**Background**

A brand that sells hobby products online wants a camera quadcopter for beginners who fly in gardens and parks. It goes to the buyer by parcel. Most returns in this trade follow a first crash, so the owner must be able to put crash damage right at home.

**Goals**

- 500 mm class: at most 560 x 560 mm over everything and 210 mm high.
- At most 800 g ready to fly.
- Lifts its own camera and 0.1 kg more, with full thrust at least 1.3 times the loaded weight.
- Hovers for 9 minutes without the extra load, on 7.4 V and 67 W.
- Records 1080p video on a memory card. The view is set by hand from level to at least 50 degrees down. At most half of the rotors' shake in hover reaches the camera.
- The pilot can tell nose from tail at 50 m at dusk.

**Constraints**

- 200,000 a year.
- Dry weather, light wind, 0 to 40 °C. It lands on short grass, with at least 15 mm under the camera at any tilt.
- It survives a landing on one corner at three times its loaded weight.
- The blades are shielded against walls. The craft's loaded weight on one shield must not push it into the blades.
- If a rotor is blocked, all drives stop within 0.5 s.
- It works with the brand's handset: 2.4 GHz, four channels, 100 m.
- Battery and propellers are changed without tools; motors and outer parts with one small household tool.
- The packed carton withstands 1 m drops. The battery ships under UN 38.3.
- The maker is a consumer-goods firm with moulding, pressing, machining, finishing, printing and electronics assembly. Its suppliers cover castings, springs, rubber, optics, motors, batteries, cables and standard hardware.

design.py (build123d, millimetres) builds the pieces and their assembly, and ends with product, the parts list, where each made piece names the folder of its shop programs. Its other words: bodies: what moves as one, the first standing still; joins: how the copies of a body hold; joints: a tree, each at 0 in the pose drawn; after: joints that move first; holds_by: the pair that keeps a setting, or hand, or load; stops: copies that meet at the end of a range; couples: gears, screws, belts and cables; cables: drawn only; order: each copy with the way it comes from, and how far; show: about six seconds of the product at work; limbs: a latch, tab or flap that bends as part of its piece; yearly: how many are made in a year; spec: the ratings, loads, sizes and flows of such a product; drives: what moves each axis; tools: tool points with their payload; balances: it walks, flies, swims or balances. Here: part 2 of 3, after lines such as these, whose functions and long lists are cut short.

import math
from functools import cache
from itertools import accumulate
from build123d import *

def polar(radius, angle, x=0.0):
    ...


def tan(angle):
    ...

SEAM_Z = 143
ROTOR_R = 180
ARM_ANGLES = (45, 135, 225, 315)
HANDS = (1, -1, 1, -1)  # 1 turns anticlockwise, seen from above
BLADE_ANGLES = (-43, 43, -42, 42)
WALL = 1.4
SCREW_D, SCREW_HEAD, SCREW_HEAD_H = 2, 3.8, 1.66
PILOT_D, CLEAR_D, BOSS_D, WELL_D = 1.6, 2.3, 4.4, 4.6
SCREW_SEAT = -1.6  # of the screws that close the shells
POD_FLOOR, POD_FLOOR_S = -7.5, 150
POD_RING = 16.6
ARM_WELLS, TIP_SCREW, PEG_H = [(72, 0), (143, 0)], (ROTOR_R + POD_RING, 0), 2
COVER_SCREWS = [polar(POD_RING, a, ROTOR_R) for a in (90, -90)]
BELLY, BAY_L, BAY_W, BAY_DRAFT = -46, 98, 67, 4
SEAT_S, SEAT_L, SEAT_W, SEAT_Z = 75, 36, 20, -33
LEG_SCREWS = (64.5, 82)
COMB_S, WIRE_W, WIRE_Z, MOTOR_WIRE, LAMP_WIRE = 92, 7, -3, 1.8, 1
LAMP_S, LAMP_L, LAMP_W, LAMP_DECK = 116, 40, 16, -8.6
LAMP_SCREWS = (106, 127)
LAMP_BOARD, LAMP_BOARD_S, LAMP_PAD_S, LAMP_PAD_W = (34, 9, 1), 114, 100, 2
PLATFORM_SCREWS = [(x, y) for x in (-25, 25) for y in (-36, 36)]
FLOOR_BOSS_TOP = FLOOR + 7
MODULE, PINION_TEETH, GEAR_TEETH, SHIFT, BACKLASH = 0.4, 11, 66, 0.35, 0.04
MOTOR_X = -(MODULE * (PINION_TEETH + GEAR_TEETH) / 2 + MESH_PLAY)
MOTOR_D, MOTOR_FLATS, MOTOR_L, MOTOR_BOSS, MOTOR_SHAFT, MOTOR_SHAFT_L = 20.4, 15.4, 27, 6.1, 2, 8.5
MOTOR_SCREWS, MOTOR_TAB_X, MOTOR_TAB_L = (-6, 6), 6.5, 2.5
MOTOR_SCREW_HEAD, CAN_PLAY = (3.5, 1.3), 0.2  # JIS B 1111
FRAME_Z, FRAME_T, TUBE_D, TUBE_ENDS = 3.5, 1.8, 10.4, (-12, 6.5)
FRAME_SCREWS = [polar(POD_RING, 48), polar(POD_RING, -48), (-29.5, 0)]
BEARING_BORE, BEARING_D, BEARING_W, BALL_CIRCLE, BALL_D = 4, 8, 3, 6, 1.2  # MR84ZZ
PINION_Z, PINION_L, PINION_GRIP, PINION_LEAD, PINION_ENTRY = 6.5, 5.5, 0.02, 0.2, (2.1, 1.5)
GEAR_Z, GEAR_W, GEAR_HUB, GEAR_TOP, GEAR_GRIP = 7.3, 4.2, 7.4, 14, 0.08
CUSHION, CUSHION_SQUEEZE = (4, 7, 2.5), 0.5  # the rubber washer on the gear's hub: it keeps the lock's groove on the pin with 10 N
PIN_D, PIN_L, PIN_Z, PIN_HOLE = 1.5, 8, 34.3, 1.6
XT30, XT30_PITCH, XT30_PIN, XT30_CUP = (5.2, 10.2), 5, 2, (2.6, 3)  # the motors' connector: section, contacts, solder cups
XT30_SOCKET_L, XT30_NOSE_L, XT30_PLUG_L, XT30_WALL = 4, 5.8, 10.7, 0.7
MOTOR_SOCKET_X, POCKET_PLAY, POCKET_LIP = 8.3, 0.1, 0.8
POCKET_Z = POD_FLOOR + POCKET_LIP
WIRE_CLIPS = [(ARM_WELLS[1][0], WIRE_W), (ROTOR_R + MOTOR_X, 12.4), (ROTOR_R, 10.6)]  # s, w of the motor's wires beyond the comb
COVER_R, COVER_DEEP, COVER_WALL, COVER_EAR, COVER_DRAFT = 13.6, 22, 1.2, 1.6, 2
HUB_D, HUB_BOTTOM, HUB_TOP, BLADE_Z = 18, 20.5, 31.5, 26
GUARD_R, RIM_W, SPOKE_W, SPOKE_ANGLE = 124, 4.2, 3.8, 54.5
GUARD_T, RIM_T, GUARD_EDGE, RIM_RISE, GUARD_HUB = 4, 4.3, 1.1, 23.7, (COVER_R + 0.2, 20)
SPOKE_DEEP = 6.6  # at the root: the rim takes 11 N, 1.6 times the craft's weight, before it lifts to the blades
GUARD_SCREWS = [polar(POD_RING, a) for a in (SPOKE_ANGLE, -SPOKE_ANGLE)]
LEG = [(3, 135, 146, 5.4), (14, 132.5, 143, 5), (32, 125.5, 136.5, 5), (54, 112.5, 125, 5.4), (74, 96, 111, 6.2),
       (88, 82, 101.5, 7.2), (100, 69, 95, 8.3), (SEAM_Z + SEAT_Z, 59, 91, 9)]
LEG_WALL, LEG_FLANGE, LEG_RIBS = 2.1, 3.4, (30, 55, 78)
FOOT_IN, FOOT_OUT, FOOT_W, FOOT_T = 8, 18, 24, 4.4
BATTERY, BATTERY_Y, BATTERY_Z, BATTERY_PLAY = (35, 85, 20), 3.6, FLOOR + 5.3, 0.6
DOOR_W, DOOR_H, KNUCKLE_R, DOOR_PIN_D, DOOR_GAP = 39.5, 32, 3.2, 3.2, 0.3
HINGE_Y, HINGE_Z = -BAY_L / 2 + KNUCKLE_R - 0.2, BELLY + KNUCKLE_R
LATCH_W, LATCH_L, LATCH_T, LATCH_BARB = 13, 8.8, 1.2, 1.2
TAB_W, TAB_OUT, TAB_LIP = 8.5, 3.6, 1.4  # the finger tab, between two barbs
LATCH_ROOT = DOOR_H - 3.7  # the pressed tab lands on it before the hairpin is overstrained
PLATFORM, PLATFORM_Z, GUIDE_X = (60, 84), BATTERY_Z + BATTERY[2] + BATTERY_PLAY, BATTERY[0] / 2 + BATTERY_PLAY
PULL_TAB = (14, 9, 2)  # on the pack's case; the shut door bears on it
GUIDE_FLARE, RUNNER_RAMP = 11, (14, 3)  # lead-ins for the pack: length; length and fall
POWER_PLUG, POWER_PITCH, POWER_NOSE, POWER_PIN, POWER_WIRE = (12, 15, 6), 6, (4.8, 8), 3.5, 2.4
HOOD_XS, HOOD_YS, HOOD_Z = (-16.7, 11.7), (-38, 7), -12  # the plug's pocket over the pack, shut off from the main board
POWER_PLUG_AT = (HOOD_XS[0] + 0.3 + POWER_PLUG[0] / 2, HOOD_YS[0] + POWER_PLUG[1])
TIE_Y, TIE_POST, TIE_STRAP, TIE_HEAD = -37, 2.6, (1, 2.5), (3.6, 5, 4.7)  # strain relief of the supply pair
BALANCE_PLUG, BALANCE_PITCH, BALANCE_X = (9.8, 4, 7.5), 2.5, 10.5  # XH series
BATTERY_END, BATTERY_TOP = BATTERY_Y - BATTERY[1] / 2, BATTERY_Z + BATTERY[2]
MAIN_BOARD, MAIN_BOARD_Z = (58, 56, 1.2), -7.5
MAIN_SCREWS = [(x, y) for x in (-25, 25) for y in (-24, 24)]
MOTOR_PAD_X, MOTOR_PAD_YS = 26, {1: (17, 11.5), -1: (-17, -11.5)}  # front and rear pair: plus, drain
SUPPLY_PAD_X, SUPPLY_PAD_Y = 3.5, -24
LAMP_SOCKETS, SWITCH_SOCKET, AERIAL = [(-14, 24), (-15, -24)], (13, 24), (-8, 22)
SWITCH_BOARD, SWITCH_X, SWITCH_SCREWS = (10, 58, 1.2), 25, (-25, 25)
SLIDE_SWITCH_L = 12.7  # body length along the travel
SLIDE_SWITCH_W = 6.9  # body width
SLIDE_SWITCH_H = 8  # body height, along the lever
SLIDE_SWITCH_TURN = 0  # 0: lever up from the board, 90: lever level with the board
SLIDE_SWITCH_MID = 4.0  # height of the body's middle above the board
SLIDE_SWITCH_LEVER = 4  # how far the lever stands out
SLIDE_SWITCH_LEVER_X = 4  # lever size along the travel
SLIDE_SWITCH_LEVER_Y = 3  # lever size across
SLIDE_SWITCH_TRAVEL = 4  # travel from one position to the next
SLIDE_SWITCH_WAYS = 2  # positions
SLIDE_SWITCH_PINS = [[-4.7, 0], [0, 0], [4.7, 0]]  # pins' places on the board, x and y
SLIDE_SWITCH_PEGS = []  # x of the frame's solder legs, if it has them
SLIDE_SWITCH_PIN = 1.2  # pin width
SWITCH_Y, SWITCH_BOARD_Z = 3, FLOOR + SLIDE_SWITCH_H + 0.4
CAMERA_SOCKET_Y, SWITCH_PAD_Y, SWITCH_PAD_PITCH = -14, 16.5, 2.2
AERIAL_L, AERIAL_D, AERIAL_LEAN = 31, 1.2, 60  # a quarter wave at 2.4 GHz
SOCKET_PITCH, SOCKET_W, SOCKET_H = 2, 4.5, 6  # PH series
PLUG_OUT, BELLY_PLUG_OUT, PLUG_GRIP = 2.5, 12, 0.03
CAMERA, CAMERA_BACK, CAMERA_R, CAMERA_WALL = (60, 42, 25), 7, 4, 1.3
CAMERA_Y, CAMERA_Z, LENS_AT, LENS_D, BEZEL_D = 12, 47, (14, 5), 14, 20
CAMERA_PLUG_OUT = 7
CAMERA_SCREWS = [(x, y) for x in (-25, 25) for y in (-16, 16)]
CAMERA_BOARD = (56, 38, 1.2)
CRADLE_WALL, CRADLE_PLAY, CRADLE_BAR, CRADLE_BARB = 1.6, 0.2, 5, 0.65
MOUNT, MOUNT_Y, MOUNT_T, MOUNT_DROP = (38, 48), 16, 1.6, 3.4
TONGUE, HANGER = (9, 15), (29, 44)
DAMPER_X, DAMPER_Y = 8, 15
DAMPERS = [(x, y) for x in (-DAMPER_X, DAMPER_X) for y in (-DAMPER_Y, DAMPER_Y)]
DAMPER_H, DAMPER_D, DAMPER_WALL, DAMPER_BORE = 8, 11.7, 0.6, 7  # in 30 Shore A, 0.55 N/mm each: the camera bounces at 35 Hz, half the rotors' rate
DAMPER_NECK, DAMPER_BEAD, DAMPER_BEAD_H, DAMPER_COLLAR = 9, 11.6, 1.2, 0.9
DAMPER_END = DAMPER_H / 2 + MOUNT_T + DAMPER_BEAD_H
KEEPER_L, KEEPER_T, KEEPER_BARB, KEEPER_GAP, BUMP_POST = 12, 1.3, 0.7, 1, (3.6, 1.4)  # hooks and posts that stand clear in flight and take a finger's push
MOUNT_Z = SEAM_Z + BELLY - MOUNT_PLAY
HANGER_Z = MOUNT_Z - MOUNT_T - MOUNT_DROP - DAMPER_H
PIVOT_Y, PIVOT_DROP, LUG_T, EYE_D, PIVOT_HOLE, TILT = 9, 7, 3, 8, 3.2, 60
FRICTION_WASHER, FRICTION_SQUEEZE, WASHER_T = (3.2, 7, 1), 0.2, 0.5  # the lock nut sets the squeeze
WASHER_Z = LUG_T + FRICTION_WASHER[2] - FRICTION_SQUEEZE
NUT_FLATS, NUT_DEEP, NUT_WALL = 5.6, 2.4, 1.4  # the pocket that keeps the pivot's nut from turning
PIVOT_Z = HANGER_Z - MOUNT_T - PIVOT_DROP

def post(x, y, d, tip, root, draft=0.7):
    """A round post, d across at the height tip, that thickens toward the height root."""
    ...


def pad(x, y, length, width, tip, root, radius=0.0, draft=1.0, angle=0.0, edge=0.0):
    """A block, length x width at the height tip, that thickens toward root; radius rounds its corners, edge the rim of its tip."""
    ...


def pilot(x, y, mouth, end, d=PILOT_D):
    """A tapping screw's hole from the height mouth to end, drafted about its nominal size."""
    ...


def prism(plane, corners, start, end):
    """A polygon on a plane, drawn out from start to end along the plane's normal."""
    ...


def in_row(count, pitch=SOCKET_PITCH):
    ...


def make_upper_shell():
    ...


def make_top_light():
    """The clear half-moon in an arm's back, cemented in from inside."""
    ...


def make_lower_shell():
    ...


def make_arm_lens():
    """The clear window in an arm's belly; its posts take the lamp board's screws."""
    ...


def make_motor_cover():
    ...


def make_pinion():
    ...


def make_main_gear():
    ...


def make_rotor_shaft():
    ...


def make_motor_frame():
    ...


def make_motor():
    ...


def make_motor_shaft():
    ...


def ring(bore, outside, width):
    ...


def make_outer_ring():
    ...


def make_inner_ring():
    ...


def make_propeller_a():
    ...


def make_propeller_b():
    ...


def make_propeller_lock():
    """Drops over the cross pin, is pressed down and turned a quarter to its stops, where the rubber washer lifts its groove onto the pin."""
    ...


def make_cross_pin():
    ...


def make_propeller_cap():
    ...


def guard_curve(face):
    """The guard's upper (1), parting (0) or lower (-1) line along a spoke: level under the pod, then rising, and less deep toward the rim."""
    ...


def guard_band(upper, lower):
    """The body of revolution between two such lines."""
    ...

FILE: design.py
def make_guard():
    inner, outer = GUARD_HUB
    with BuildPart() as guard:
        with BuildSketch(Plane.XY.offset(-20)) as plan:
            Circle(GUARD_R)
            Circle(GUARD_R - RIM_W, mode=Mode.SUBTRACT)
            Polygon((0, 0), polar(300, -SPOKE_ANGLE), polar(300, SPOKE_ANGLE), align=None, mode=Mode.INTERSECT)
            for angle in (-SPOKE_ANGLE, 0, SPOKE_ANGLE):
                with PolarLocations(POD_RING, 1, angle):
                    Rectangle(GUARD_R, SPOKE_W, align=(Align.MIN, Align.CENTER))
            Circle(GUARD_R, mode=Mode.INTERSECT)
            SlotArc(Edge.make_three_point_arc(*(polar((inner + outer) / 2, a) for a in (-SPOKE_ANGLE, 0, SPOKE_ANGLE))), outer - inner)
            at = lambda r: plan.vertices().filter_by(lambda v: abs(math.hypot(v.X, v.Y) - r) < 0.05)
            fillet(at(GUARD_R - RIM_W).filter_by(lambda v: abs(v.Y) < SPOKE_W), 7)
            fillet(at(GUARD_R - RIM_W).filter_by(lambda v: abs(v.Y) > 50), 2.5)
            fillet(at(GUARD_R).filter_by(lambda v: abs(v.Y) > 50), 5)
            fillet(plan.vertices().filter_by(lambda v: outer - 1 < math.hypot(v.X, v.Y) < outer + 1), 2.5)
        extrude(amount=50)
        add(guard_band(guard_curve(1), guard_curve(-1)), mode=Mode.INTERSECT)
        fillet(guard.faces().filter_by(lambda f: abs(f.normal_at().Z) < 0.01).edges().filter_by(lambda e: abs(e.tangent_at(0.5).Z) < 0.9), GUARD_EDGE)
        add(post(0, 0, 2 * POD_RING + SCREW_HEAD + 0.6, POD_FLOOR - GUARD_T, POD_FLOOR - SPOKE_DEEP - 1, 35), mode=Mode.SUBTRACT)  # the screws' seat
        add(post(POD_RING, 0, WELL_D - 0.3, POD_FLOOR + PEG_H, POD_FLOOR, 2))  # peg round the middle screw
        add([post(x, y, CLEAR_D, POD_FLOOR + PEG_H, POD_FLOOR - GUARD_T - 1, 0) for x, y in ((POD_RING, 0), *GUARD_SCREWS)], mode=Mode.SUBTRACT)
    return guard.part


def leg_body(wall=0.0, past=0.0):
    """The leg's loft: a round back and drafted sides. With wall and past it is the channel, which runs past the open edge."""
    sections = []
    for z, edge, back, half in LEG:
        edge, back, half = edge - past, back - 1.15 * wall, half - wall + past * tan(2)
        r = (half - (back - edge) * tan(2)) / (1 - tan(2))
        a, b, c, d = (Vector(x, y, z) for x, y in ((edge, half), (back - r, r), (back - r, -r), (edge, -half)))
        sections.append(Wire([Edge.make_line(a, b), Edge.make_three_point_arc(b, (back, 0, z), c), Edge.make_line(c, d), Edge.make_line(d, a)]))
    return Solid.make_loft(sections)


@cache
def leg_channel():
    top, slope = LEG[-1][0] - LEG_FLANGE, tan(0.7)
    webs = [[(z_s - 25, z - 0.5), (z_s + 15, z - 0.5 - 40 * slope), (z_s + 15, z + 0.5 + 40 * slope), (z_s - 25, z + 0.5)]
            for z, z_s in zip(LEG_RIBS, (135, 121, 102))]
    flange = [(50, top + 0.25), (100, top + 0.25 - 50 * slope), (100, top + 5), (50, top + 5)]
    sole = [(120, 0), (150, 0), (150, FOOT_T + 0.4), (120, FOOT_T)]
    with BuildPart() as channel:
        add(leg_body(LEG_WALL, 3))
        seats = [post(s, 0, WELL_D, top - 0.2, top + 1, 0) for s in LEG_SCREWS]
        add([*(prism(Plane.XZ, corners, -12, 12) for corners in (*webs, flange, sole)), *seats], mode=Mode.SUBTRACT)
    return channel.part


def leg_fixings():
    """Screw holes, and the core of the peg."""
    top = LEG[-1][0]
    return [post(s, 0, CLEAR_D, top - LEG_FLANGE - 0.2, top, 0) for s in LEG_SCREWS] + [post(ARM_WELLS[0][0], 0, 2.6, top, top + 2.5)]


def make_leg():
    heel, top = LEG[0][1], LEG[-1][0]
    with BuildPart() as leg:
        with BuildSketch():
            with BuildLine():
                EllipticalCenterArc((heel, 0), FOOT_OUT, FOOT_W / 2, start_angle=-90, arc_size=180)
                EllipticalCenterArc((heel, 0), FOOT_W / 2, FOOT_IN, start_angle=0, arc_size=180, rotation=90)
            make_face()
        extrude(amount=FOOT_T)
        fall = 20 * tan(1.5)  # draft of sole and instep, both ways from the heel
        side_view = [(-20, fall), (0, 0), (20, fall), (20, FOOT_T - 3 * fall), (0, FOOT_T), (-20, FOOT_T - 3 * fall)]
        add(prism(Plane.XZ, [(heel + s, z) for s, z in side_view], -20, 20), mode=Mode.INTERSECT)
        fillet(leg.edges().filter_by(lambda e: e.geom_type != GeomType.LINE and e.center().Z > FOOT_T / 2), 1)
        add([leg_body(), post(ARM_WELLS[0][0], 0, WELL_D + 0.4, top + 2.5, top, 2)])
        add([leg_channel(), *leg_fixings()], mode=Mode.SUBTRACT)
    return leg.part


# Battery bay

def door_dish():
    """The door's hollow side. The door is drawn about its hinge, upright, with its rim on y = 0."""
    with BuildPart() as dish:
        with BuildSketch(Plane.XZ):
            with Locations((0, DOOR_H / 2 - 0.7)):
                RectangleRounded(DOOR_W - 2 * WALL, DOOR_H - 1.4, 3.6)
            with Locations((0, DOOR_H)):
                Rectangle(LATCH_W + 6, 2 * (DOOR_H - LATCH_ROOT + WALL), mode=Mode.SUBTRACT)
        extrude(amount=KNUCKLE_R - WALL)
    return dish.part


def latch_side(tab=False):
    """The latch's hairpin, from its root round the bend and back: y, z. At the sides it ends in a barb, in the middle in the tab with its lip."""
    root, top, catch = LATCH_ROOT, DOOR_H - 0.1, WALL - KNUCKLE_R + 0.3
    bend, tip, barb, inner = top - 0.9, -KNUCKLE_R - TAB_OUT, DOOR_H + DOOR_GAP + LATCH_BARB, LATCH_L - LATCH_T
    finger = [(tip + 1.8, top), (tip + 1, top + TAB_LIP), (tip + 0.3, top + TAB_LIP), (tip, top + TAB_LIP - 0.4), (tip, top - 0.5), (tip + 0.6, top - LATCH_T - 0.1)]
    hook = [(catch + 0.8, barb), (catch + 0.2, barb), (catch, top - 0.2)]
    return [(0, root - LATCH_T - 0.2), (LATCH_L - 1, root - LATCH_T + 0.1), (LATCH_L, root), (LATCH_L, bend - 1), (LATCH_L - 1, bend),
            (catch + 4.4, top - 0.4), *(finger if tab else hook),
            (catch, top - LATCH_T - 0.2), (inner - 0.4, bend - LATCH_T), (inner, (root + bend - LATCH_T) / 2), (inner - 0.4, root + 0.2), (0, root)]


def tab_strip():
    """The tab's width, which narrows toward its tip."""
    return prism(Plane.XY, [(0.3 - TAB_W / 2, -8), (TAB_W / 2 - 0.3, -8), (TAB_W / 2, LATCH_L + 2), (-TAB_W / 2, LATCH_L + 2)], 0, 2 * DOOR_H)


def latch_taper():
    """The latch narrows toward its bend, for draft."""
    return prism(Plane.XY, [(-LATCH_W / 2, -6), (LATCH_W / 2, -6), (LATCH_W / 2 - 1.2, LATCH_L + 2), (1.2 - LATCH_W / 2, LATCH_L + 2)], 0, 2 * DOOR_H)


def make_battery_door():
    with BuildPart() as door:
        with BuildSketch(Plane.XZ) as face:
            with Locations((0, DOOR_H / 2)):
                Rectangle(DOOR_W, DOOR_H)
            fillet(face.vertices().group_by(Axis.Y)[-1], 5)
            with Locations((0, DOOR_H)):
                Rectangle(LATCH_W + 3, 2 * (DOOR_H - LATCH_ROOT), mode=Mode.SUBTRACT)
        extrude(amount=KNUCKLE_R)
        Cylinder(KNUCKLE_R, DOOR_W, rotation=(0, 90, 0))
        Box(DOOR_W - 2 * WALL, KNUCKLE_R, 2 * KNUCKLE_R, align=(Align.CENTER, Align.MIN, Align.CENTER), mode=Mode.SUBTRACT)
        add(door_dish(), mode=Mode.SUBTRACT)
        for side in (1, -1):
            with Locations((side * (DOOR_W / 2 + 1.5), 0, 0)):
                Cylinder(DOOR_PIN_D / 2, 3, rotation=(0, 90, 0))
        add([(prism(Plane.YZ, latch_side(), -LATCH_W, LATCH_W) & latch_taper()) - tab_strip(), prism(Plane.YZ, latch_side(True), -LATCH_W, LATCH_W) & tab_strip()])
    return door.part


def platform_wells():
    return [post(x, y, WELL_D + 0.4, FLOOR_BOSS_TOP + WALL, PLATFORM_Z + WALL, 1) for x, y in PLATFORM_SCREWS]


def plug_room(wall=0.0):
    """The pocket that the battery's plug is tucked into, open toward the door. With wall: the hood over it."""
    (left, right), (rear, front) = HOOD_XS, HOOD_YS
    rear, front = rear if wall else rear - 12, front + wall
    return pad((left + right) / 2, (rear + front) / 2, right - left + 2 * wall, front - rear, HOOD_Z + wall, PLATFORM_Z - (0 if wall else 0.1))


def lead_notch():
    """The supply pair rises through the hood here, beside the tie's post."""
    return pad(HOOD_XS[1] - POWER_WIRE - 0.4, HOOD_YS[0], 2 * POWER_WIRE + 0.4, 9, HOOD_Z + WALL + 0.5, HOOD_Z - 0.5)


def battery_guide(side):
    """A guide keeps the pack straight. Its mouth flares to the doorway's width, where its toe holds the door's pin down."""
    foot, toe, mouth = HINGE_Z + KNUCKLE_R + 0.2, HINGE_Z + DOOR_PIN_D / 2 + 0.2, DOOR_W / 2 + DOOR_GAP
    line = [(mouth, -60), (mouth, HINGE_Y + 2), (GUIDE_X, HINGE_Y + 2 + GUIDE_FLARE), (GUIDE_X, 50)]
    with BuildPart() as guide:
        for z, half in ((toe, 0.5), (PLATFORM_Z, 0.5 + (PLATFORM_Z - toe) * tan(0.7))):
            with BuildSketch(Plane.XY.offset(z)):
                Polygon(*[(x + 0.75 + half, y) for x, y in line], *[(x + 0.75 - half, y) for x, y in line[::-1]], align=None)
        loft(ruled=True)
        side_view = [(door_y(PLATFORM_Z), PLATFORM_Z), (HINGE_Y - 1, toe), (HINGE_Y + 1.4, toe), (HINGE_Y + 1.8, foot), (39, foot), (40, PLATFORM_Z)]
        add(prism(Plane.YZ, side_view, 0, 30), mode=Mode.INTERSECT)
    return guide.part if side > 0 else guide.part.mirror(Plane.YZ)


def door_y(z):
    """The shut door's rim at a height."""
    return HINGE_Y - (z - HINGE_Z) * tan(BAY_DRAFT)


def make_platform():
    top = PLATFORM_Z + WALL
    with BuildPart() as platform:
        with BuildSketch(Plane.XY.offset(PLATFORM_Z)):
            RectangleRounded(*PLATFORM, 5)
            with Locations((0, door_y(PLATFORM_Z))):
                Rectangle(DOOR_W + 5, 10, align=(Align.CENTER, Align.MIN))  # its ends stop the shut door
                Rectangle(2 * GUIDE_X - 2.4, 17, mode=Mode.SUBTRACT)  # for the battery's leads
            with Locations((PLATFORM[0] / 2, SWITCH_PAD_Y - 1)):
                RectangleRounded(17, 10, 2, mode=Mode.SUBTRACT)  # the switch lead is laid in from the side
            with Locations([(x, 25) for x in in_row(2, 14)]):
                RectangleRounded(8, 16, 2, mode=Mode.SUBTRACT)
        extrude(amount=WALL)
        add([plug_room(WALL), post(HOOD_XS[1] + TIE_POST / 2, TIE_Y, TIE_POST - 0.1, HOOD_Z + 8, PLATFORM_Z, 0.6)])
        add([plug_room(), lead_notch()], mode=Mode.SUBTRACT)
        add([battery_guide(side) for side in (1, -1)])
        add([post(x, y, WELL_D + 2.6, FLOOR_BOSS_TOP, PLATFORM_Z, 1) for x, y in PLATFORM_SCREWS])
        add([pad(math.copysign(GUIDE_X + 2.8, x), y, 3, 1.2, FLOOR_BOSS_TOP + 0.5, PLATFORM_Z, draft=0.7) for x, y in PLATFORM_SCREWS])  # ties to the guides
        add([post(x, y, BOSS_D, MAIN_BOARD_Z, top) for x, y in MAIN_SCREWS])
        add([*platform_wells(), *(post(x, y, CLEAR_D, FLOOR_BOSS_TOP, top, 0) for x, y in PLATFORM_SCREWS),
             *(pilot(x, y, MAIN_BOARD_Z, MAIN_BOARD_Z - 8) for x, y in MAIN_SCREWS)], mode=Mode.SUBTRACT)
    return platform.part


def make_cable_tie():
    """Drawn shut round the platform's post, at the origin, and the two supply wires on its -x side."""
    (thick, wide), span = TIE_STRAP, 2 * POWER_WIRE + 0.2
    with BuildPart() as tie:
        with BuildSketch():
            with Locations((-span / 2, 0)):
                SlotCenterToCenter(span, TIE_POST + 2 * thick)
                SlotCenterToCenter(span, TIE_POST, mode=Mode.SUBTRACT)
        extrude(amount=wide)
        with Locations((TIE_POST / 2 + thick / 2, 0, 0)):
            Box(*TIE_HEAD, align=(Align.MIN, Align.CENTER, Align.MIN))
    return tie.part


def make_battery():
    (wide, long, thick), end = PULL_TAB, -BATTERY[1] / 2
    with BuildPart() as battery:
        Box(*BATTERY, align=(Align.CENTER, Align.CENTER, Align.MIN))
        fillet(battery.edges(), 2)
        add([pad(0, end - long / 2 + 1, wide, long + 2, 1 + thick, 1, 1, 0), pad(0, end - long + 0.8, wide - 2, 1.6, 1 + 2 * thick, 1, draft=0)])
    return battery.part


def make_balance_plug():
    with BuildPart() as plug:
        Box(*BALANCE_PLUG, align=(Align.CENTER, Align.MAX, Align.MIN))
        with Locations([(x, -BALANCE_PLUG[1] / 2, 0) for x in in_row(3, BALANCE_PITCH)]):
            Box(1, 1, 8, mode=Mode.SUBTRACT)
    return plug.part


def make_power_plug():
    """A half of the polarised bullet connector, with its leads at +y. One pole is a sleeved socket that stands out, the other a pin deep in its shroud:
    two halves mate at y = 0, and turned over their sleeves meet."""
    (wide, long, high), (nose_d, nose_l), x = POWER_PLUG, POWER_NOSE, POWER_PITCH / 2
    with BuildPart() as plug:
        with BuildSketch(Plane.XZ):
            with Locations((0, high / 2)):
                RectangleRounded(wide, high, high / 2 - 0.5)
        extrude(amount=-long)
        with Locations(Location((0, 0, high / 2), (90, 0, 0))):
            for pole, d, start, length, mode in ((x, nose_d, 0, nose_l, Mode.ADD), (x, POWER_PIN, 0.5, nose_l, Mode.SUBTRACT),
                                                 (-x, nose_d, -nose_l, nose_l, Mode.SUBTRACT), (-x, POWER_PIN, -nose_l, nose_l - 1, Mode.ADD)):
                with Locations((pole, 0, start)):
                    Cylinder(d / 2, length, align=(Align.CENTER, Align.CENTER, Align.MIN), mode=mode)
    return plug.part


# Boards and connectors

def board(size, holes, radius=1.5):
    """A bare board with holes (x, y, d)."""
    with BuildPart() as card:
        with BuildSketch():
            RectangleRounded(size[0], size[1], radius)
            for x, y, d in holes:
                with Locations((x, y)):
                    Circle(d / 2, mode=Mode.SUBTRACT)
        extrude(amount=size[2])
    return card.part


def make_main_board():
    sockets = [(x + p, y, 0.75) for (x, y), pins in zip((*LAMP_SOCKETS, SWITCH_SOCKET), (2, 2, 4)) for p in in_row(pins)]
    return board(MAIN_BOARD, [(x, y, 2.2) for x, y in MAIN_SCREWS] + sockets + [(*AERIAL, 0.8)])


def make_switch_board():
    pins = [(0, SWITCH_Y + p, 1.6) for p, _ in SLIDE_SWITCH_PINS] + [(0, CAMERA_SOCKET_Y + p, 0.75) for p in in_row(3)]
    return board(SWITCH_BOARD, [(0, y, 2.2) for y in SWITCH_SCREWS] + pins)


def make_lamp_board():
    return board(LAMP_BOARD, [(s - LAMP_BOARD_S, 0, 2.2) for s in LAMP_SCREWS])


def socket_length(pins):
    return (pins - 1) * SOCKET_PITCH + 3.9


def plug_section(pins, low, high, grip=0.0):
    """A plug's body along y, with its key on +x; a plug is wider than its socket by grip."""
    return pad(0, 0, SOCKET_W - 1.4 + grip, socket_length(pins) - 1.2 + grip, high, low, draft=0) + pad(SOCKET_W / 2 - 0.6, 0, 0.6, 1.4, high, low, draft=0)


def socket(pins):
    with BuildPart() as body:
        Box(SOCKET_W, socket_length(pins), SOCKET_H, align=(Align.CENTER, Align.CENTER, Align.MIN))
        add(plug_section(pins, 1.5, SOCKET_H), mode=Mode.SUBTRACT)
        add([post(0, y, 0.7, -2.6, 0, 0) for y in in_row(pins)])
    return body.part


def xt30_section(inset, low, high):
    """The XT30's body, round at its -y end, which keys it."""
    wide, long = (size - 2 * inset for size in XT30)
    with BuildPart() as body:
        with BuildSketch(Plane.XY.offset(low)):
            SlotOverall(long, wide, rotation=90)
            RectangleRounded(wide, long / 2, 0.6, align=(Align.CENTER, Align.MIN))
        extrude(amount=high - low)
    return body.part


def xt30_contacts(d, low, high):
    return [post(0, y, d, low, high, 0) for y in in_row(2, XT30_PITCH)]


def make_motor_socket():
    """It stands on its shoulder, nose down."""
    cup_d, cup_l = XT30_CUP
    with BuildPart() as body:
        add([xt30_section(0, 0, XT30_SOCKET_L), xt30_section(XT30_WALL, -XT30_NOSE_L, 0), *xt30_contacts(cup_d, XT30_SOCKET_L, XT30_SOCKET_L + cup_l)])
        add(xt30_contacts(XT30_PIN, -XT30_NOSE_L, 0), mode=Mode.SUBTRACT)
    return body.part


def make_motor_plug():
    """Its mouth is on z = 0."""
    cup_d, cup_l = XT30_CUP
    with BuildPart() as body:
        add([xt30_section(0, -XT30_PLUG_L, 0), *xt30_contacts(cup_d, -XT30_PLUG_L - cup_l, -XT30_PLUG_L)])
        add(xt30_section(XT30_WALL + PLUG_GRIP / 2, -XT30_NOSE_L, 0), mode=Mode.SUBTRACT)
        add(xt30_contacts(XT30_PIN, -XT30_NOSE_L, -0.5))
    return body.part


def plug(pins):
    with BuildPart() as body:
        add(plug_section(pins, 1.5, SOCKET_H + PLUG_OUT, PLUG_GRIP))
        add(pad(0, 0, SOCKET_W - 0.8, socket_length(pins), SOCKET_H + PLUG_OUT, SOCKET_H + PLUG_OUT - 1, draft=0))
    return body.part


def lead_plug(length):
    """A moulded plug of the camera's lead."""
    with BuildPart() as body:
        add(plug_section(3, 1.5, SOCKET_H, PLUG_GRIP))
        add(pad(0, 0, SOCKET_W, socket_length(3), SOCKET_H + length, SOCKET_H, 1, 0, edge=0.8))
    return body.part


def make_aerial():
    foot = 5
    across, up = polar(AERIAL_L - foot, 90 - AERIAL_LEAN)
    with BuildPart() as aerial:
        with BuildLine(Plane.XZ):
            FilletPolyline((0, 0), (0, foot), (across, foot + up), radius=4)
        with BuildSketch():
            Circle(AERIAL_D / 2)
        sweep()
        add(post(0, 0, 0.7, -2.2, 0, 0))  # its stripped end
    return aerial.part


def make_slide_switch_body():
    run = SLIDE_SWITCH_TRAVEL * (SLIDE_SWITCH_WAYS - 1)
    with BuildPart() as body:
        with Locations(Location((0, 0, SLIDE_SWITCH_MID), (SLIDE_SWITCH_TURN, 0, 0))):
            Box(SLIDE_SWITCH_L - 0.4, SLIDE_SWITCH_W - 0.4, SLIDE_SWITCH_H)  # base
            with Locations((0, 0, 0.4)):
                Box(SLIDE_SWITCH_L, SLIDE_SWITCH_W, SLIDE_SWITCH_H - 0.8)  # steel frame folded round it
            with Locations((0, 0, SLIDE_SWITCH_H / 2)):
                Box(SLIDE_SWITCH_LEVER_X + run + 0.2, SLIDE_SWITCH_LEVER_Y + 0.2, 2, mode=Mode.SUBTRACT)
        with Locations(*[(x, y, -1.2) for x, y in SLIDE_SWITCH_PINS]):
            Box(SLIDE_SWITCH_PIN, 0.4, 4)
        for x in SLIDE_SWITCH_PEGS:
            with Locations((x, 0, -1)):
                Box(0.3, 1.1, 4)
    return body.part


def make_slide_switch_lever():
    with BuildPart() as lever:  # drawn at the -x end of its travel
        with Locations(Location((-SLIDE_SWITCH_TRAVEL * (SLIDE_SWITCH_WAYS - 1) / 2, 0, SLIDE_SWITCH_MID), (SLIDE_SWITCH_TURN, 0, 0))):
            with Locations((0, 0, SLIDE_SWITCH_H / 2 - 0.95)):
                Box(SLIDE_SWITCH_LEVER_X, SLIDE_SWITCH_LEVER_Y, SLIDE_SWITCH_LEVER + 0.95, align=(Align.CENTER, Align.CENTER, Align.MIN))
    return lever.part


# Camera mount. The mount and the hanger are drawn about their middles, with their upper faces on z = 0.

def mount_dish(wall):
    return pad(0, 0, MOUNT[0] - 6.6 - 2 * wall, MOUNT[1] - 2 - 2 * wall, wall - MOUNT_T - MOUNT_DROP, 0, 5 - wall, 3)


def mount_room():
    """The dish's hollow. The shell's catch rides on its flush rib while the mount slides."""
    return mount_dish(MOUNT_T) - pad(0, 0, 1.2, MOUNT[1], 0, -MOUNT_DROP - MOUNT_T)


def damper_holes(top):
    return [post(x, y, DAMPER_NECK, top - MOUNT_T, top, 0) for x, y in DAMPERS]


def make_camera_mount():
    with BuildPart() as mount:
        with BuildSketch():
            RectangleRounded(*MOUNT, 2)
        extrude(amount=-MOUNT_T)
        add(mount_dish(0))
        windows = [pad(side * (DAMPER_X + KEEPER_T / 2), 0, KEEPER_T + 2 * KEEPER_GAP, KEEPER_L + 2 * KEEPER_GAP, -MOUNT_DROP - MOUNT_T, -MOUNT_DROP, 0.4, 0) for side in (1, -1)]
        add([mount_room(), *damper_holes(-MOUNT_DROP), *windows], mode=Mode.SUBTRACT)
    return mount.part


def damper_room():
    """The damper's hollow: a ball between two bores."""
    bore, ball, waist = DAMPER_BORE / 2, DAMPER_D / 2 - DAMPER_WALL, DAMPER_H / 2 - DAMPER_COLLAR - 0.3
    with BuildPart() as room:
        with BuildSketch(Plane.XZ):
            with BuildLine():
                Polyline((bore, waist), (bore, DAMPER_END), (0, DAMPER_END), (0, -DAMPER_END), (bore, -DAMPER_END), (bore, -waist))
                ThreePointArc((bore, -waist), (ball, 0), (bore, waist))
            make_face()
        revolve(axis=Axis.Z)
    return room.part


def make_damper():
    """A thin, hollow ball with a collar, a neck and a bead at each end."""
    half, neck, bead, waist = DAMPER_H / 2, DAMPER_NECK / 2, DAMPER_BEAD / 2, DAMPER_BORE / 2 + DAMPER_WALL
    end = [(waist, half - DAMPER_COLLAR), (neck + 0.9, half - DAMPER_COLLAR + 0.3), (neck + 0.9, half), (neck, half), (neck, half + MOUNT_T),
           (bead, half + MOUNT_T), (bead, DAMPER_END - 0.5), (bead - 0.7, DAMPER_END), (0, DAMPER_END)]
    with BuildPart() as damper:
        with BuildSketch(Plane.XZ):
            with BuildLine():
                outline = Polyline(*end, *[(r, -z) for r, z in end[-1::-1]])
                ThreePointArc(outline @ 1, (DAMPER_D / 2, 0), outline @ 0)
            make_face()
        revolve(axis=Axis.Z)
        add(damper_room(), mode=Mode.SUBTRACT)
    return damper.part


def lug_cheeks(root, tip):
    """A lug's thickness, drafted from the height root to tip. The eye stands proud of it on both sides."""
    low, high, lean = 0.2, LUG_T - 0.2, abs(tip - root) * tan(0.6)
    return prism(Plane.XZ, [(low, root), (high, root), (high - lean, tip), (low + lean, tip)], -60, 60)


def along_x(d, y, z, start=0, end=LUG_T):
    with BuildPart() as rod:
        with BuildSketch(Plane.YZ.offset(start)):
            with Locations((y, z)):
                Circle(d / 2)
        extrude(amount=end - start)
    return rod.part.solid()


HANGER_PIVOT = (PIVOT_Y - MOUNT_Y, -MOUNT_T - PIVOT_DROP)  # y, z


def keeper_hook(side):
    """A hook that snaps through the mount's floor and then stands clear of it. Its barb points inward, so that a sideways push sets it deeper."""
    x, under, reach = DAMPER_X, DAMPER_H + MOUNT_T + KEEPER_GAP, KEEPER_GAP + KEEPER_BARB
    outline = [(x + 0.12, 0), (x + KEEPER_T + 0.3, 0), (x + KEEPER_T, under + 1.5), (x - reach + 0.8, under + 1.5), (x - reach, under + 0.25), (x - reach, under), (x, under)]
    return prism(Plane.XZ, [(side * a, z) for a, z in outline], -KEEPER_L, KEEPER_L) & pad(0, 0, HANGER[0], KEEPER_L - 0.3, under + 1.5, 0, draft=0.7)


def keeper_windows():
    """The mould reaches the barbs through these."""
    wide, under = KEEPER_GAP + KEEPER_BARB + 0.2, DAMPER_H + MOUNT_T + KEEPER_GAP
    outline = [(DAMPER_X - wide - 0.15, -MOUNT_T), (DAMPER_X + 0.14, -MOUNT_T), (DAMPER_X + 0.12, 0), (DAMPER_X, under), (DAMPER_X - wide, under)]
    return [prism(Plane.XZ, [(side * a, z) for a, z in outline], -KEEPER_L / 2 - 0.3, KEEPER_L / 2 + 0.3) for side in (1, -1)]


def nut_pocket(half, start, end):
    """The lower half of a hexagon round the pivot, whose sides run up to the hanger's plate."""
    (y, z), low = HANGER_PIVOT, half * tan(30)
    outline = [(-half - 0.1, -MOUNT_T - z), (-half, -low), (0, -2 * low), (half, -low), (half + 0.1, -MOUNT_T - z)]
    return prism(Plane.YZ, [(y + a, z + b) for a, b in outline], start, end)


def make_camera_hanger():
    y, z = HANGER_PIVOT
    with BuildPart() as hanger:
        with BuildSketch(Plane.YZ):
            with BuildLine():
                nose = ThreePointArc((y - 4.4, z - 0.9), (y, z - 4.5), (y + 4.4, z - 0.9))
                Polyline(nose @ 1, (y + 9, -MOUNT_T), (y - 4.8, -MOUNT_T), nose @ 0)
            make_face()
        extrude(amount=LUG_T)
        add(lug_cheeks(-MOUNT_T, z - 5), mode=Mode.INTERSECT)
        add(along_x(EYE_D, y, z))
        bead_room = post(DAMPER_X, -DAMPER_Y, DAMPER_BEAD + 0.6, -MOUNT_T - DAMPER_BEAD_H - 0.4, 0, 0)  # the damper beside the pocket
        add(nut_pocket(NUT_FLATS / 2 + NUT_WALL, LUG_T - 1, LUG_T + NUT_DEEP) - bead_room)
        with BuildSketch():
            RectangleRounded(*HANGER, 6)
        extrude(amount=-MOUNT_T)
        add([*damper_holes(0), *keeper_windows(), along_x(PIVOT_HOLE, y, z, end=LUG_T + 1), nut_pocket(NUT_FLATS / 2, LUG_T, LUG_T + NUT_DEEP + 0.3)],
            mode=Mode.SUBTRACT)
        add([keeper_hook(side) for side in (1, -1)])
        edge_x, edge_y = (size / 2 - BUMP_POST[1] for size in HANGER)
        add([pad(side * a, side * b, *BUMP_POST, DAMPER_H - KEEPER_GAP, 0, 0.5, angle=angle) for a, b, angle in ((0, edge_y, 0), (edge_x, 0, 90)) for side in (1, -1)])
    return hanger.part


# Camera. Its pieces are drawn looking along +z with y up and the module's board on z = 0.

def camera_box(grow, tip, root, edge=0.0):
    """The case's outline, wider by grow, drafted from the height root toward tip."""
    grow -= (tip + CAMERA_BACK) * tan(1)
    return pad(0, 0, CAMERA[0] + 2 * grow, CAMERA[1] + 2 * grow, tip, root, CAMERA_R + grow, edge=edge)


CAMERA_FRONT = CAMERA[2] - CAMERA_BACK
CRADLE_REAR = -CAMERA_BACK - 0.1 - CRADLE_BAR
CRADLE_PIVOT = (PIVOT_Z - CAMERA_Z, PIVOT_Y - CAMERA_Y)  # y, z
CAMERA_PORT = (CAMERA_BOARD[0] / 2 - SOCKET_H, 0, CAMERA_BOARD[2] + SOCKET_W / 2)


def cradle_lug():
    """The lug's side view (y, z); its two noses meet the hanger at the ends of the tilt."""
    (y, z), roof = CRADLE_PIVOT, CAMERA[1] / 2 + 0.8
    nose, reach = math.degrees(math.atan2(4.5, PIVOT_DROP)), math.hypot(4.5, PIVOT_DROP)
    rim = [polar(reach, nose), *(polar(PIVOT_DROP - 0.4, -TILT * k / 4) for k in range(5)), polar(reach, -nose - TILT)]
    return [(roof, z + 10), *((y + a, z + b) for a, b in rim), (roof, CRADLE_REAR)]


def cradle_room():
    return camera_box(CRADLE_PLAY, CAMERA_FRONT + CRADLE_PLAY, CRADLE_REAR)


def cradle_windows():
    """The open sides, bottom and front."""
    front, (w, h, _) = CAMERA_FRONT + 4, CAMERA
    sides = [pad(side * (w / 2 + 2), 0, 6, h - 10, -CAMERA_BACK - 0.1, front) for side in (1, -1)]
    return [*sides, pad(0, -h / 2 - 3, w - 16, 6, -CAMERA_BACK, front), pad(0, 0, w - 6, h - 6, CAMERA_FRONT, front, 1),
            pad(0, 0, w, h - 10, CAMERA_FRONT - 1, front)]


def cradle_barbs():
    x, z = CAMERA[0] / 2, -CAMERA_BACK - 0.1
    barb = prism(Plane.XZ, [(x + 1, z), (x - CRADLE_BARB, z), (x - CRADLE_BARB, z - 0.6), (x + 0.5, CRADLE_REAR), (x + 1, CRADLE_REAR)], -4, 4)
    return [barb, barb.mirror(Plane.YZ)]


def make_camera_cradle():
    with BuildPart() as cradle:
        add(camera_box(CRADLE_PLAY + CRADLE_WALL, CAMERA_FRONT + CRADLE_PLAY + CRADLE_WALL, CRADLE_REAR))
        add([prism(Plane.YZ, cradle_lug(), 0, LUG_T) & lug_cheeks(CRADLE_REAR, CAMERA_FRONT), along_x(EYE_D, *CRADLE_PIVOT)])
        add([cradle_room(), *cradle_windows()], mode=Mode.SUBTRACT)
        add(cradle_barbs())
        add(along_x(PIVOT_HOLE, *CRADLE_PIVOT), mode=Mode.SUBTRACT)
    return cradle.part


def front_room():
    with BuildPart() as room:
        add(camera_box(-CAMERA_WALL, CAMERA_FRONT - CAMERA_WALL, -CAMERA_BACK, 0.6))
        add(post(*LENS_AT, BEZEL_D - 2 * CAMERA_WALL, CAMERA_FRONT + 3 - CAMERA_WALL, CAMERA_FRONT - 2, 3))
        add([pad(x + math.copysign(1.5, x), y, BOSS_D + 3, BOSS_D - 0.4, CAMERA_BOARD[2], CAMERA_FRONT, BOSS_D / 2 - 0.2, 0.6)
             for x, y in CAMERA_SCREWS], mode=Mode.SUBTRACT)
        add([pilot(x, y, CAMERA_BOARD[2], CAMERA_BOARD[2] + 9) for x, y in CAMERA_SCREWS])
        add(post(*LENS_AT, LENS_D + 0.4, CAMERA_FRONT + 3, CAMERA_FRONT, 0))
    return room.part

def camera_ports():
    """Windows in the case's ends: for the lead's socket on +x, and for a microSD card, 11 wide, on -x."""
    (_, y, z), x = CAMERA_PORT, CAMERA[0] / 2 + 8
    return [pad(x, y, 21, socket_length(3) + 0.6, z + SOCKET_W / 2 + 0.3, z - SOCKET_W / 2 - 0.3, draft=0),
            pad(-x, 0, 21, 12, CAMERA_BOARD[2] + 2, CAMERA_BOARD[2], draft=0)]


def make_camera_front():
    with BuildPart() as front:
        add(camera_box(0, CAMERA_FRONT, -CAMERA_BACK, 1.6))
        add(post(*LENS_AT, BEZEL_D, CAMERA_FRONT + 3, CAMERA_FRONT, 3))
        chamfer(front.edges().group_by(Axis.Z)[-1], 0.6)
        add([front_room(), *camera_ports()], mode=Mode.SUBTRACT)
    return front.part


def back_wells():
    return [post(x, y, WELL_D - 0.2, SCREW_SEAT, -CAMERA_BACK) for x, y in CAMERA_SCREWS]


def make_camera_back():
    with BuildPart() as back:
        add(camera_box(-CAMERA_WALL - 0.2, CAMERA_WALL - CAMERA_BACK, -CAMERA_BACK))
        add([post(x, y, WELL_D + 1.9, 0, CAMERA_WALL - CAMERA_BACK) for x, y in CAMERA_SCREWS])
        add([*back_wells(), *(post(x, y, CLEAR_D, 0, SCREW_SEAT, 0) for x, y in CAMERA_SCREWS)], mode=Mode.SUBTRACT)
    return back.part


def make_camera_module():
    top = CAMERA_BOARD[2]
    with BuildPart() as module:
        add(board(CAMERA_BOARD, [(x, y, 2.2) for x, y in CAMERA_SCREWS], 2.4))
        add([pad(*LENS_AT, 15, 15, top + 4, top, 1, 0), post(*LENS_AT, LENS_D, top + 10, top, 0)])  # holder, M12 x 0.5
        add(post(*LENS_AT, LENS_D, CAMERA_FRONT + 2.6, top + 10, 0))  # lens barrel
        add(post(*LENS_AT, 7, CAMERA_FRONT + 1.6, CAMERA_FRONT + 2.6, 60), mode=Mode.SUBTRACT)
        add([pad(7 - CAMERA_BOARD[0] / 2, 0, 14, 14, top + 1.8, top, draft=0), pad(-4, -6, 12, 12, top + 1.2, top, draft=0)])  # card holder, processor
        with Locations(Location(CAMERA_PORT, (0, 90, 0))):  # socket for the lead
            Box(SOCKET_W, socket_length(3), SOCKET_H, align=(Align.CENTER, Align.CENTER, Align.MIN))
            add(plug_section(3, 1.5, SOCKET_H), mode=Mode.SUBTRACT)
    return module.part


# Standard fasteners

def pan_screw(d, length, head, high, point):
    with BuildPart() as screw:
        with BuildSketch(Plane.XZ):
            Polygon((0, high), (0, -length), (d / 2 - min(point, 0.4 * d), -length), (d / 2, point - length), (d / 2, 0),
                    (head / 2, 0), (head / 2, 0.55 * high), (head / 3, high), align=None)
        revolve(axis=Axis.Z)
        for span, floor in ((0.4 * d, 0.3 * high), (d, 0.6 * high)):  # cross recess
            with BuildSketch(Plane.XY.offset(floor)):
                Rectangle(span, 0.2 * d)
                Rectangle(0.2 * d, span)
            extrude(amount=high, mode=Mode.SUBTRACT)
    return screw.part


def tapping_screw(length):
    return pan_screw(SCREW_D, length, SCREW_HEAD, SCREW_HEAD_H, 1.6)


def make_lock_nut():
    with BuildPart() as nut:
        with BuildSketch():
            RegularPolygon(5.5 / 2, 6, major_radius=False)
        extrude(amount=2.4)
        with BuildSketch():  # the nylon ring's collar
            Circle(5.2 / 2)
        extrude(amount=4)
        Hole(3 / 2)
    return nut.part


# Places

def at(x=0.0, y=0.0, z=0.0):
    return Location((x, y, z))


def turned(angle):
    return Location((0, 0, 0), (0, 0, angle))


FLIP = Location((0, 0, 0), (180, 0, 0))
SEAM = at(z=SEAM_Z)
ARMS = [SEAM * turned(a) for a in ARM_ANGLES]
PODS = [arm * at(ROTOR_R) for arm in ARMS]
ROTORS = [pod * turned(blade - a) for pod, blade, a in zip(PODS, BLADE_ANGLES, ARM_ANGLES)]
MOTORS = [pod * at(MOTOR_X, 0, FRAME_Z) for pod in PODS]
RATIO = GEAR_TEETH / PINION_TEETH
PINIONS = [motor * turned(180 - RATIO * (blade - a)) for motor, blade, a in zip(MOTORS, BLADE_ANGLES, ARM_ANGLES)]
BEARING_ZS = (TUBE_ENDS[0], TUBE_ENDS[1] - BEARING_W)
MOTOR_SOCKETS = [pod * at(MOTOR_SOCKET_X, 0, POCKET_Z) * turned(90 - 90 * hand) for pod, hand in zip(PODS, HANDS)]  # the flat end faces the red wire
BOARD_TOP = MAIN_BOARD_Z + MAIN_BOARD[2]
LAMP_PLUGS = [SEAM * at(x, y, BOARD_TOP) * turned(90) for x, y in LAMP_SOCKETS]
SWITCH_PLUG = SEAM * at(*SWITCH_SOCKET, BOARD_TOP) * turned(90)
SWITCH = SEAM * at(SWITCH_X, SWITCH_Y, SWITCH_BOARD_Z) * turned(90) * FLIP
BELLY_SOCKET = SEAM * at(SWITCH_X, CAMERA_SOCKET_Y, SWITCH_BOARD_Z) * FLIP
POWER = SEAM * at(*POWER_PLUG_AT, BATTERY_TOP)
BALANCE_Z = BATTERY_Z + 5
DOOR = SEAM * Location((0, HINGE_Y, HINGE_Z), (BAY_DRAFT, 0, 0))
CASE = Location(Plane((0, CAMERA_Y, CAMERA_Z), x_dir=(-1, 0, 0), z_dir=(0, 1, 0)))
CAMERA_PLUG = CASE * Location(CAMERA_PORT, (0, 90, 0))
PIVOT = Location((0, PIVOT_Y, PIVOT_Z), (0, -90, 0))

if __name__ == "__main__":
    top_light, arm_lens, lamp_board, cover = make_top_light(), make_arm_lens(), make_lamp_board(), make_motor_cover()
    frame, motor, motor_shaft, pinion, gear = make_motor_frame(), make_motor(), make_motor_shaft(), make_pinion(), make_main_gear()
    shaft, outer_ring, inner_ring = make_rotor_shaft(), make_outer_ring(), make_inner_ring()
    propeller_a, propeller_b, lock, pin, cap = make_propeller_a(), make_propeller_b(), make_propeller_lock(), make_cross_pin(), make_propeller_cap()
    guard, leg, damper = make_guard(), make_leg(), make_damper()
    screw_6, screw_8, screw_10, screw_14, screw_16 = (tapping_screw(length) for length in (6, 8, 10, 14, 16))
    motor_screw, cushion = pan_screw(2, 4, *MOTOR_SCREW_HEAD, 0.24), ring(*CUSHION)
    motor_socket, motor_plug, power_plug, socket_2, plug_2 = make_motor_socket(), make_motor_plug(), make_power_plug(), socket(2), plug(2)
    assembly = Compound(children=[
        SEAM * make_lower_shell(),  # Lower shell-1
        SEAM * make_upper_shell(),  # Upper shell-1
        *[arm * top_light for arm in ARMS],  # Top light
        *[arm * arm_lens for arm in ARMS],  # Arm lens
        *[arm * at(LAMP_BOARD_S, 0, LAMP_DECK) * lamp_board for arm in ARMS[:2]],  # Red lamp board
        *[arm * at(LAMP_BOARD_S, 0, LAMP_DECK) * lamp_board for arm in ARMS[2:]],  # Green lamp board
        *[arm * at(s, 0, LAMP_DECK + LAMP_BOARD[2]) * screw_8 for arm in ARMS for s in LAMP_SCREWS],  # Lamp screw
        *[arm * at(s, w, SCREW_SEAT) * FLIP * screw_8 for arm in ARMS for s, w in ARM_WELLS],  # Shell screw
        *[pod * at(z=POD_FLOOR) * cover for pod in PODS],  # Motor cover
        *[arm * at(s, w, POD_FLOOR - COVER_EAR) * FLIP * screw_14 for arm in ARMS for s, w in COVER_SCREWS],  # Cover screw
        *[pod * frame for pod in PODS],  # Motor frame
        *[pod * at(x, y, FRAME_Z) * FLIP * screw_6 for pod in PODS for x, y in FRAME_SCREWS],  # Frame screw
        *[place * motor for place in MOTORS[1::2]],  # Motor A
        *[place * motor for place in MOTORS[::2]],  # Motor B
        *[place * motor_shaft for place in PINIONS[1::2]],  # Motor A shaft
        *[place * motor_shaft for place in PINIONS[::2]],  # Motor B shaft
        *[place * at(x, 0, FRAME_T) * motor_screw for place in MOTORS for x in MOTOR_SCREWS],  # Motor screw
        *[place * at(z=PINION_Z + PINION_L - FRAME_Z) * FLIP * pinion for place in PINIONS],  # Pinion
        *[pod * at(z=z) * outer_ring for pod in PODS for z in BEARING_ZS],  # Bearing outer ring
        *[pod * at(z=z) * inner_ring for pod in PODS for z in BEARING_ZS],  # Bearing inner ring
        *[rotor * shaft for rotor in ROTORS],  # Rotor shaft
        *[rotor * gear for rotor in ROTORS],  # Main gear
        *[rotor * at(z=GEAR_TOP) * cushion for rotor in ROTORS],  # Propeller washer
        *[rotor * propeller_a for rotor in ROTORS[1::2]],  # Propeller A
        *[rotor * propeller_b for rotor in ROTORS[::2]],  # Propeller B
        *[rotor * Location((-PIN_L / 2, 0, PIN_Z), (0, 90, 0)) * pin for rotor in ROTORS],  # Cross pin
        *[rotor * at(z=HUB_TOP) * lock for rotor in ROTORS],  # Propeller lock
        *[rotor * at(z=HUB_TOP) * cap for rotor in ROTORS],  # Propeller cap
        *[pod * guard for pod in PODS],  # Guard
        *[pod * at(x, y, POD_FLOOR - GUARD_T) * FLIP * screw_10 for pod in PODS for x, y in GUARD_SCREWS],  # Guard screw
        *[arm * at(*TIP_SCREW, POD_FLOOR - GUARD_T) * FLIP * screw_16 for arm in ARMS],  # Tip screw
        *[turned(a) * leg for a in ARM_ANGLES],  # Leg
        *[arm * at(s, 0, SEAT_Z - LEG_FLANGE - 0.2) * FLIP * screw_10 for arm in ARMS for s in LEG_SCREWS],  # Leg screw
        *[place * motor_socket for place in MOTOR_SOCKETS],  # Motor socket
        *[place * at(z=-POCKET_LIP) * motor_plug for place in MOTOR_SOCKETS],  # Motor plug
        DOOR * make_battery_door(),  # Battery door-1
        SEAM * make_platform(),  # Platform-1
        *[SEAM * at(x, y, FLOOR_BOSS_TOP + WALL) * screw_6 for x, y in PLATFORM_SCREWS],  # Platform screw
        SEAM * at(z=MAIN_BOARD_Z) * make_main_board(),  # Main board-1
        *[SEAM * at(x, y, BOARD_TOP) * screw_6 for x, y in MAIN_SCREWS],  # Board screw
        *[place * socket_2 for place in LAMP_PLUGS],  # Lamp socket
        *[place * plug_2 for place in LAMP_PLUGS],  # Lamp plug
        SEAM * at(*AERIAL, BOARD_TOP) * turned(-80) * make_aerial(),  # Aerial-1
        SWITCH_PLUG * socket(4),  # Switch socket-1
        SWITCH_PLUG * plug(4),  # Switch plug-1
        SEAM * at(SWITCH_X, 0, SWITCH_BOARD_Z) * make_switch_board(),  # Switch board-1
        *[SEAM * at(SWITCH_X, y, SWITCH_BOARD_Z + SWITCH_BOARD[2]) * screw_6 for y in SWITCH_SCREWS],  # Board screw
        SWITCH * make_slide_switch_body(),  # Power switch-1
        SWITCH * make_slide_switch_lever(),  # Switch lever-1
        BELLY_SOCKET * socket(3),  # Camera socket-1
        BELLY_SOCKET * lead_plug(BELLY_PLUG_OUT),  # Belly plug-1
        SEAM * at(0, BATTERY_Y, BATTERY_Z) * make_battery(),  # Battery-1
        SEAM * at(BALANCE_X, BATTERY_END, BALANCE_Z) * make_balance_plug(),  # Balance plug-1
        POWER * turned(180) * power_plug,  # Battery plug-1
        POWER * power_plug,  # Supply plug-1
        SEAM * at(HOOD_XS[1] + TIE_POST / 2, TIE_Y, HOOD_Z + WALL) * make_cable_tie(),  # Cable tie-1
        at(0, MOUNT_Y, MOUNT_Z) * make_camera_mount(),  # Camera mount-1
        *[at(x, MOUNT_Y + y, HANGER_Z + DAMPER_H / 2) * damper for x, y in DAMPERS],  # Damper
        at(0, MOUNT_Y, HANGER_Z) * make_camera_hanger(),  # Camera hanger-1
        PIVOT * at(z=WASHER_Z + WASHER_T) * pan_screw(3, 12, 5.6, 2.4, 0.36),  # Pivot screw-1
        PIVOT * at(z=WASHER_Z) * ring(3.2, 7, WASHER_T),  # Pivot washer-1
        PIVOT * at(z=LUG_T) * ring(*FRICTION_WASHER),  # Friction washer-1
        PIVOT * at(z=-LUG_T) * FLIP * make_lock_nut(),  # Pivot nut-1
        CASE * make_camera_cradle(),  # Camera cradle-1
        CASE * make_camera_front(),  # Camera front-1
        CASE * make_camera_back(),  # Camera back-1
        CASE * make_camera_module(),  # Camera module-1
        *[CASE * at(x, y, SCREW_SEAT) * FLIP * screw_8 for x, y in CAMERA_SCREWS],  # Camera screw
        CAMERA_PLUG * lead_plug(CAMERA_PLUG_OUT),  # Camera plug-1
    ])


# Wiring

def point(place, *xyz):
    return [round(v, 3) for v in (place * at(*xyz)).position]


def way(place, *xyz):
    return [round(v, 4) for v in ((place * at(*xyz)).position - place.position).normalized()]


def via(place, spot, heading, body="frame"):
    return [body, point(place, *spot), way(place, *heading)]


def wire(d, colour, *through):
    return {"d": d, "finish": f"{colour} plastic", "through": list(through)}


UP, DOWN, OUT, LEFT, BACK, AHEAD = (0, 0, 1), (0, 0, -1), (1, 0, 0), (-1, 0, 0), (0, -1, 0), (0, 1, 0)
POLES = (("red", 1), ("black", -1))
PLUG_END = SOCKET_H + PLUG_OUT


def motor_wires(k):
    """The thick pair from the main board along arm k to its socket, and the motor's own short lead."""
    arm, pod, (sx, sy) = ARMS[k], PODS[k], (round(math.copysign(1, v)) for v in polar(1, ARM_ANGLES[k]))
    for (colour, pole), pad_y in zip(POLES, MOTOR_PAD_YS[sy]):
        side = pole * sx * sy
        cup, cup_y = XT30_CUP[1], side * XT30_PITCH / 2
        yield wire(MOTOR_WIRE, colour, via(SEAM, (sx * MOTOR_PAD_X, pad_y, BOARD_TOP), UP),
                   via(arm, (42 - 4 * (pole < 0), -sx * sy * (6 - 4 * pole), 3), (1, 0.2 * sx * sy, 0)),
                   via(arm, (ARM_WELLS[0][0], side * WIRE_W, WIRE_Z + 1), OUT), via(arm, (COMB_S, side * WIRE_W, WIRE_Z), OUT),
                   *(via(arm, (s, side * w, WIRE_Z), OUT) for s, w in WIRE_CLIPS),
                   via(MOTOR_SOCKETS[k], (0, pole * (XT30_PITCH / 2 + 0.8), XT30_SOCKET_L + cup / 2), (0, -pole, 0)))
        tab_x, tab_z = MOTOR_X + side * MOTOR_TAB_X, FRAME_Z - MOTOR_L - MOTOR_TAB_L + 0.7
        round_the_boss = [via(pod, (MOTOR_X + 2, -4.4, tab_z), LEFT)] if side < 0 else []
        yield wire(1.5, colour, via(pod, (MOTOR_SOCKET_X, cup_y, POD_FLOOR - XT30_PLUG_L - cup + 0.5), DOWN), via(pod, (3.3, cup_y, tab_z - 0.4), LEFT),
                   *round_the_boss, via(pod, (tab_x, side * 0.8, tab_z), (-1, -side * 0.5, 0)))


def lamp_wires(k):
    arm, plug_place = ARMS[k], LAMP_PLUGS[k // 2]
    for colour, pole in POLES:
        yield wire(LAMP_WIRE, colour, via(plug_place, (0.6 * (-1) ** k, pole, PLUG_END), UP), via(arm, (52, pole * 4, 7), (1, 0, -0.15)),
                   via(arm, (ARM_WELLS[0][0], pole * 4.8, 2), (1, 0, -0.3)), via(arm, (COMB_S, pole * LAMP_PAD_W, WIRE_Z), OUT),
                   via(arm, (LAMP_PAD_S, pole * LAMP_PAD_W, LAMP_DECK + LAMP_BOARD[2]), (0.4, 0, -1)))


def switch_wires():
    """Pin for pin from the main board's J2 to the switch board's J1: 1 red, fused supply; 2 yellow, VSW; 3 white, trigger; 4 black, ground."""
    for colour, p, q in zip(("red", "yellow", "white", "black"), reversed(in_row(4)), in_row(4, SWITCH_PAD_PITCH)):
        yield wire(0.9, colour, via(SWITCH_PLUG, (0, p, PLUG_END), UP), via(SEAM, (26, 27 + p / 2, 9), OUT), via(SEAM, (35, 22 + p / 2, -6), (0, -0.3, -1)),
                   via(SEAM, (SWITCH_X + q / 2, SWITCH_PAD_Y, PLATFORM_Z), DOWN),
                   via(SEAM, (SWITCH_X + q, SWITCH_PAD_Y, SWITCH_BOARD_Z + SWITCH_BOARD[2]), DOWN))


def power_wires():
    """The board's pair is tied to its post and lies in a loop under the hood; the pack's pair, 65 mm long, lies folded just behind the door.
    A finger in that fold draws the plug right out of the doorway, where it is mated and parted."""
    (plug_x, plug_y), (_, length, high) = POWER_PLUG_AT, POWER_PLUG
    rear, front, z, bend = plug_y - length + 0.5, plug_y + length - 0.5, BATTERY_TOP + high / 2, 3 * POWER_WIRE
    for colour, pole in POLES:
        x, lane, pad_x = plug_x - pole * POWER_PITCH / 2, HOOD_XS[1] - POWER_WIRE - 0.1 + pole * POWER_WIRE / 2, pole * SUPPLY_PAD_X
        r, over = (lane - x) / 2, BOARD_TOP + 2
        yield wire(POWER_WIRE, colour, *(via(SEAM, spot, heading) for spot, heading in (
            ((x, front, z), AHEAD), ((x + r, front + r, z), OUT), ((lane, front, z), BACK), ((lane, TIE_Y + bend, z), BACK), ((lane, TIE_Y, z + bend), UP),
            ((lane, TIE_Y, over), UP), (((lane + pad_x) / 2, (TIE_Y + SUPPLY_PAD_Y) / 2, over + bend), (pad_x - lane, SUPPLY_PAD_Y - TIE_Y, 0)),
            ((pad_x, SUPPLY_PAD_Y, over), DOWN), ((pad_x, SUPPLY_PAD_Y, BOARD_TOP), DOWN))))
        y, root_x, low, fold = BATTERY_END - 6.5 - pole * POWER_WIRE / 2, -11.5 - 1.5 * pole, BATTERY_Z + 6.5, 7
        yield wire(POWER_WIRE, colour, *(via(SEAM, spot, heading) for spot, heading in (
            ((root_x, BATTERY_END + 0.5, low), BACK), ((-4.5, y, low), OUT), ((fold, y, low), OUT), ((2 * fold, y, low + fold), UP), ((fold, y, low + 2 * fold), LEFT),
            ((x + fold, y, low + 2 * fold), LEFT), ((x, rear, z), AHEAD))))
    for colour, x in zip(("red", "blue", "black"), in_row(3, BALANCE_PITCH)):
        yield wire(1, colour, via(SEAM, (BALANCE_X + x, BATTERY_END, BATTERY_TOP - 3), BACK),
                   via(SEAM, (BALANCE_X + x, BATTERY_END - 3, BALANCE_Z + BALANCE_PLUG[2]), DOWN))


def camera_lead():
    """From the belly, behind the mount and down to the back of the camera's angled plug, with a loop for the tilt."""
    return wire(2.4, "black", via(BELLY_SOCKET, (0, 0, SOCKET_H + BELLY_PLUG_OUT), UP), via(at(), (14, -17, 79), LEFT), via(at(), (-27, -17, 80), (-1, 0, -0.4)),
                via(CAMERA_PLUG, (SOCKET_W / 2, 0, SOCKET_H + CAMERA_PLUG_OUT - 1.4), (-1, 0, -0.1), "camera"))


# The product

def copies(name, k, each=1):
    """The copies of a piece that belong to arm k."""
    return [f"{name}-{k * each + n + 1}" for n in range(each)]


def every(name, count):
    return copies(name, 0, count)


def one(name, k):
    return f"{name}-{k + 1}"


def handed(name, k):
    return f"{name.format('B' if HANDS[k] > 0 else 'A')}-{k // 2 + 1}"


def put(names, source=None, travel=30, **more):
    return {"put": [names] if isinstance(names, str) else names, **({"from": list(source), "travel": travel} if source else {}), **more}


def group(name, *steps):
    return {"group": name, "steps": list(steps)}


def drive_steps(k):
    rings = list(zip(copies("Bearing outer ring", k, 2), copies("Bearing inner ring", k, 2)))
    return [group(f"motor {k + 1}", put([handed("Motor {}", k), handed("Motor {} shaft", k)]), put(one("Pinion", k), UP, 12)),
            group(f"drive {k + 1}", put(one("Motor frame", k)), put(list(rings[0]), DOWN, 10), put(list(rings[1]), UP, 10),
                  put(one("Rotor shaft", k), DOWN, 55), put(f"@motor {k + 1}", DOWN, 30), put(copies("Motor screw", k, 2), UP, 35),
                  put(one("Main gear", k), UP, 35))]
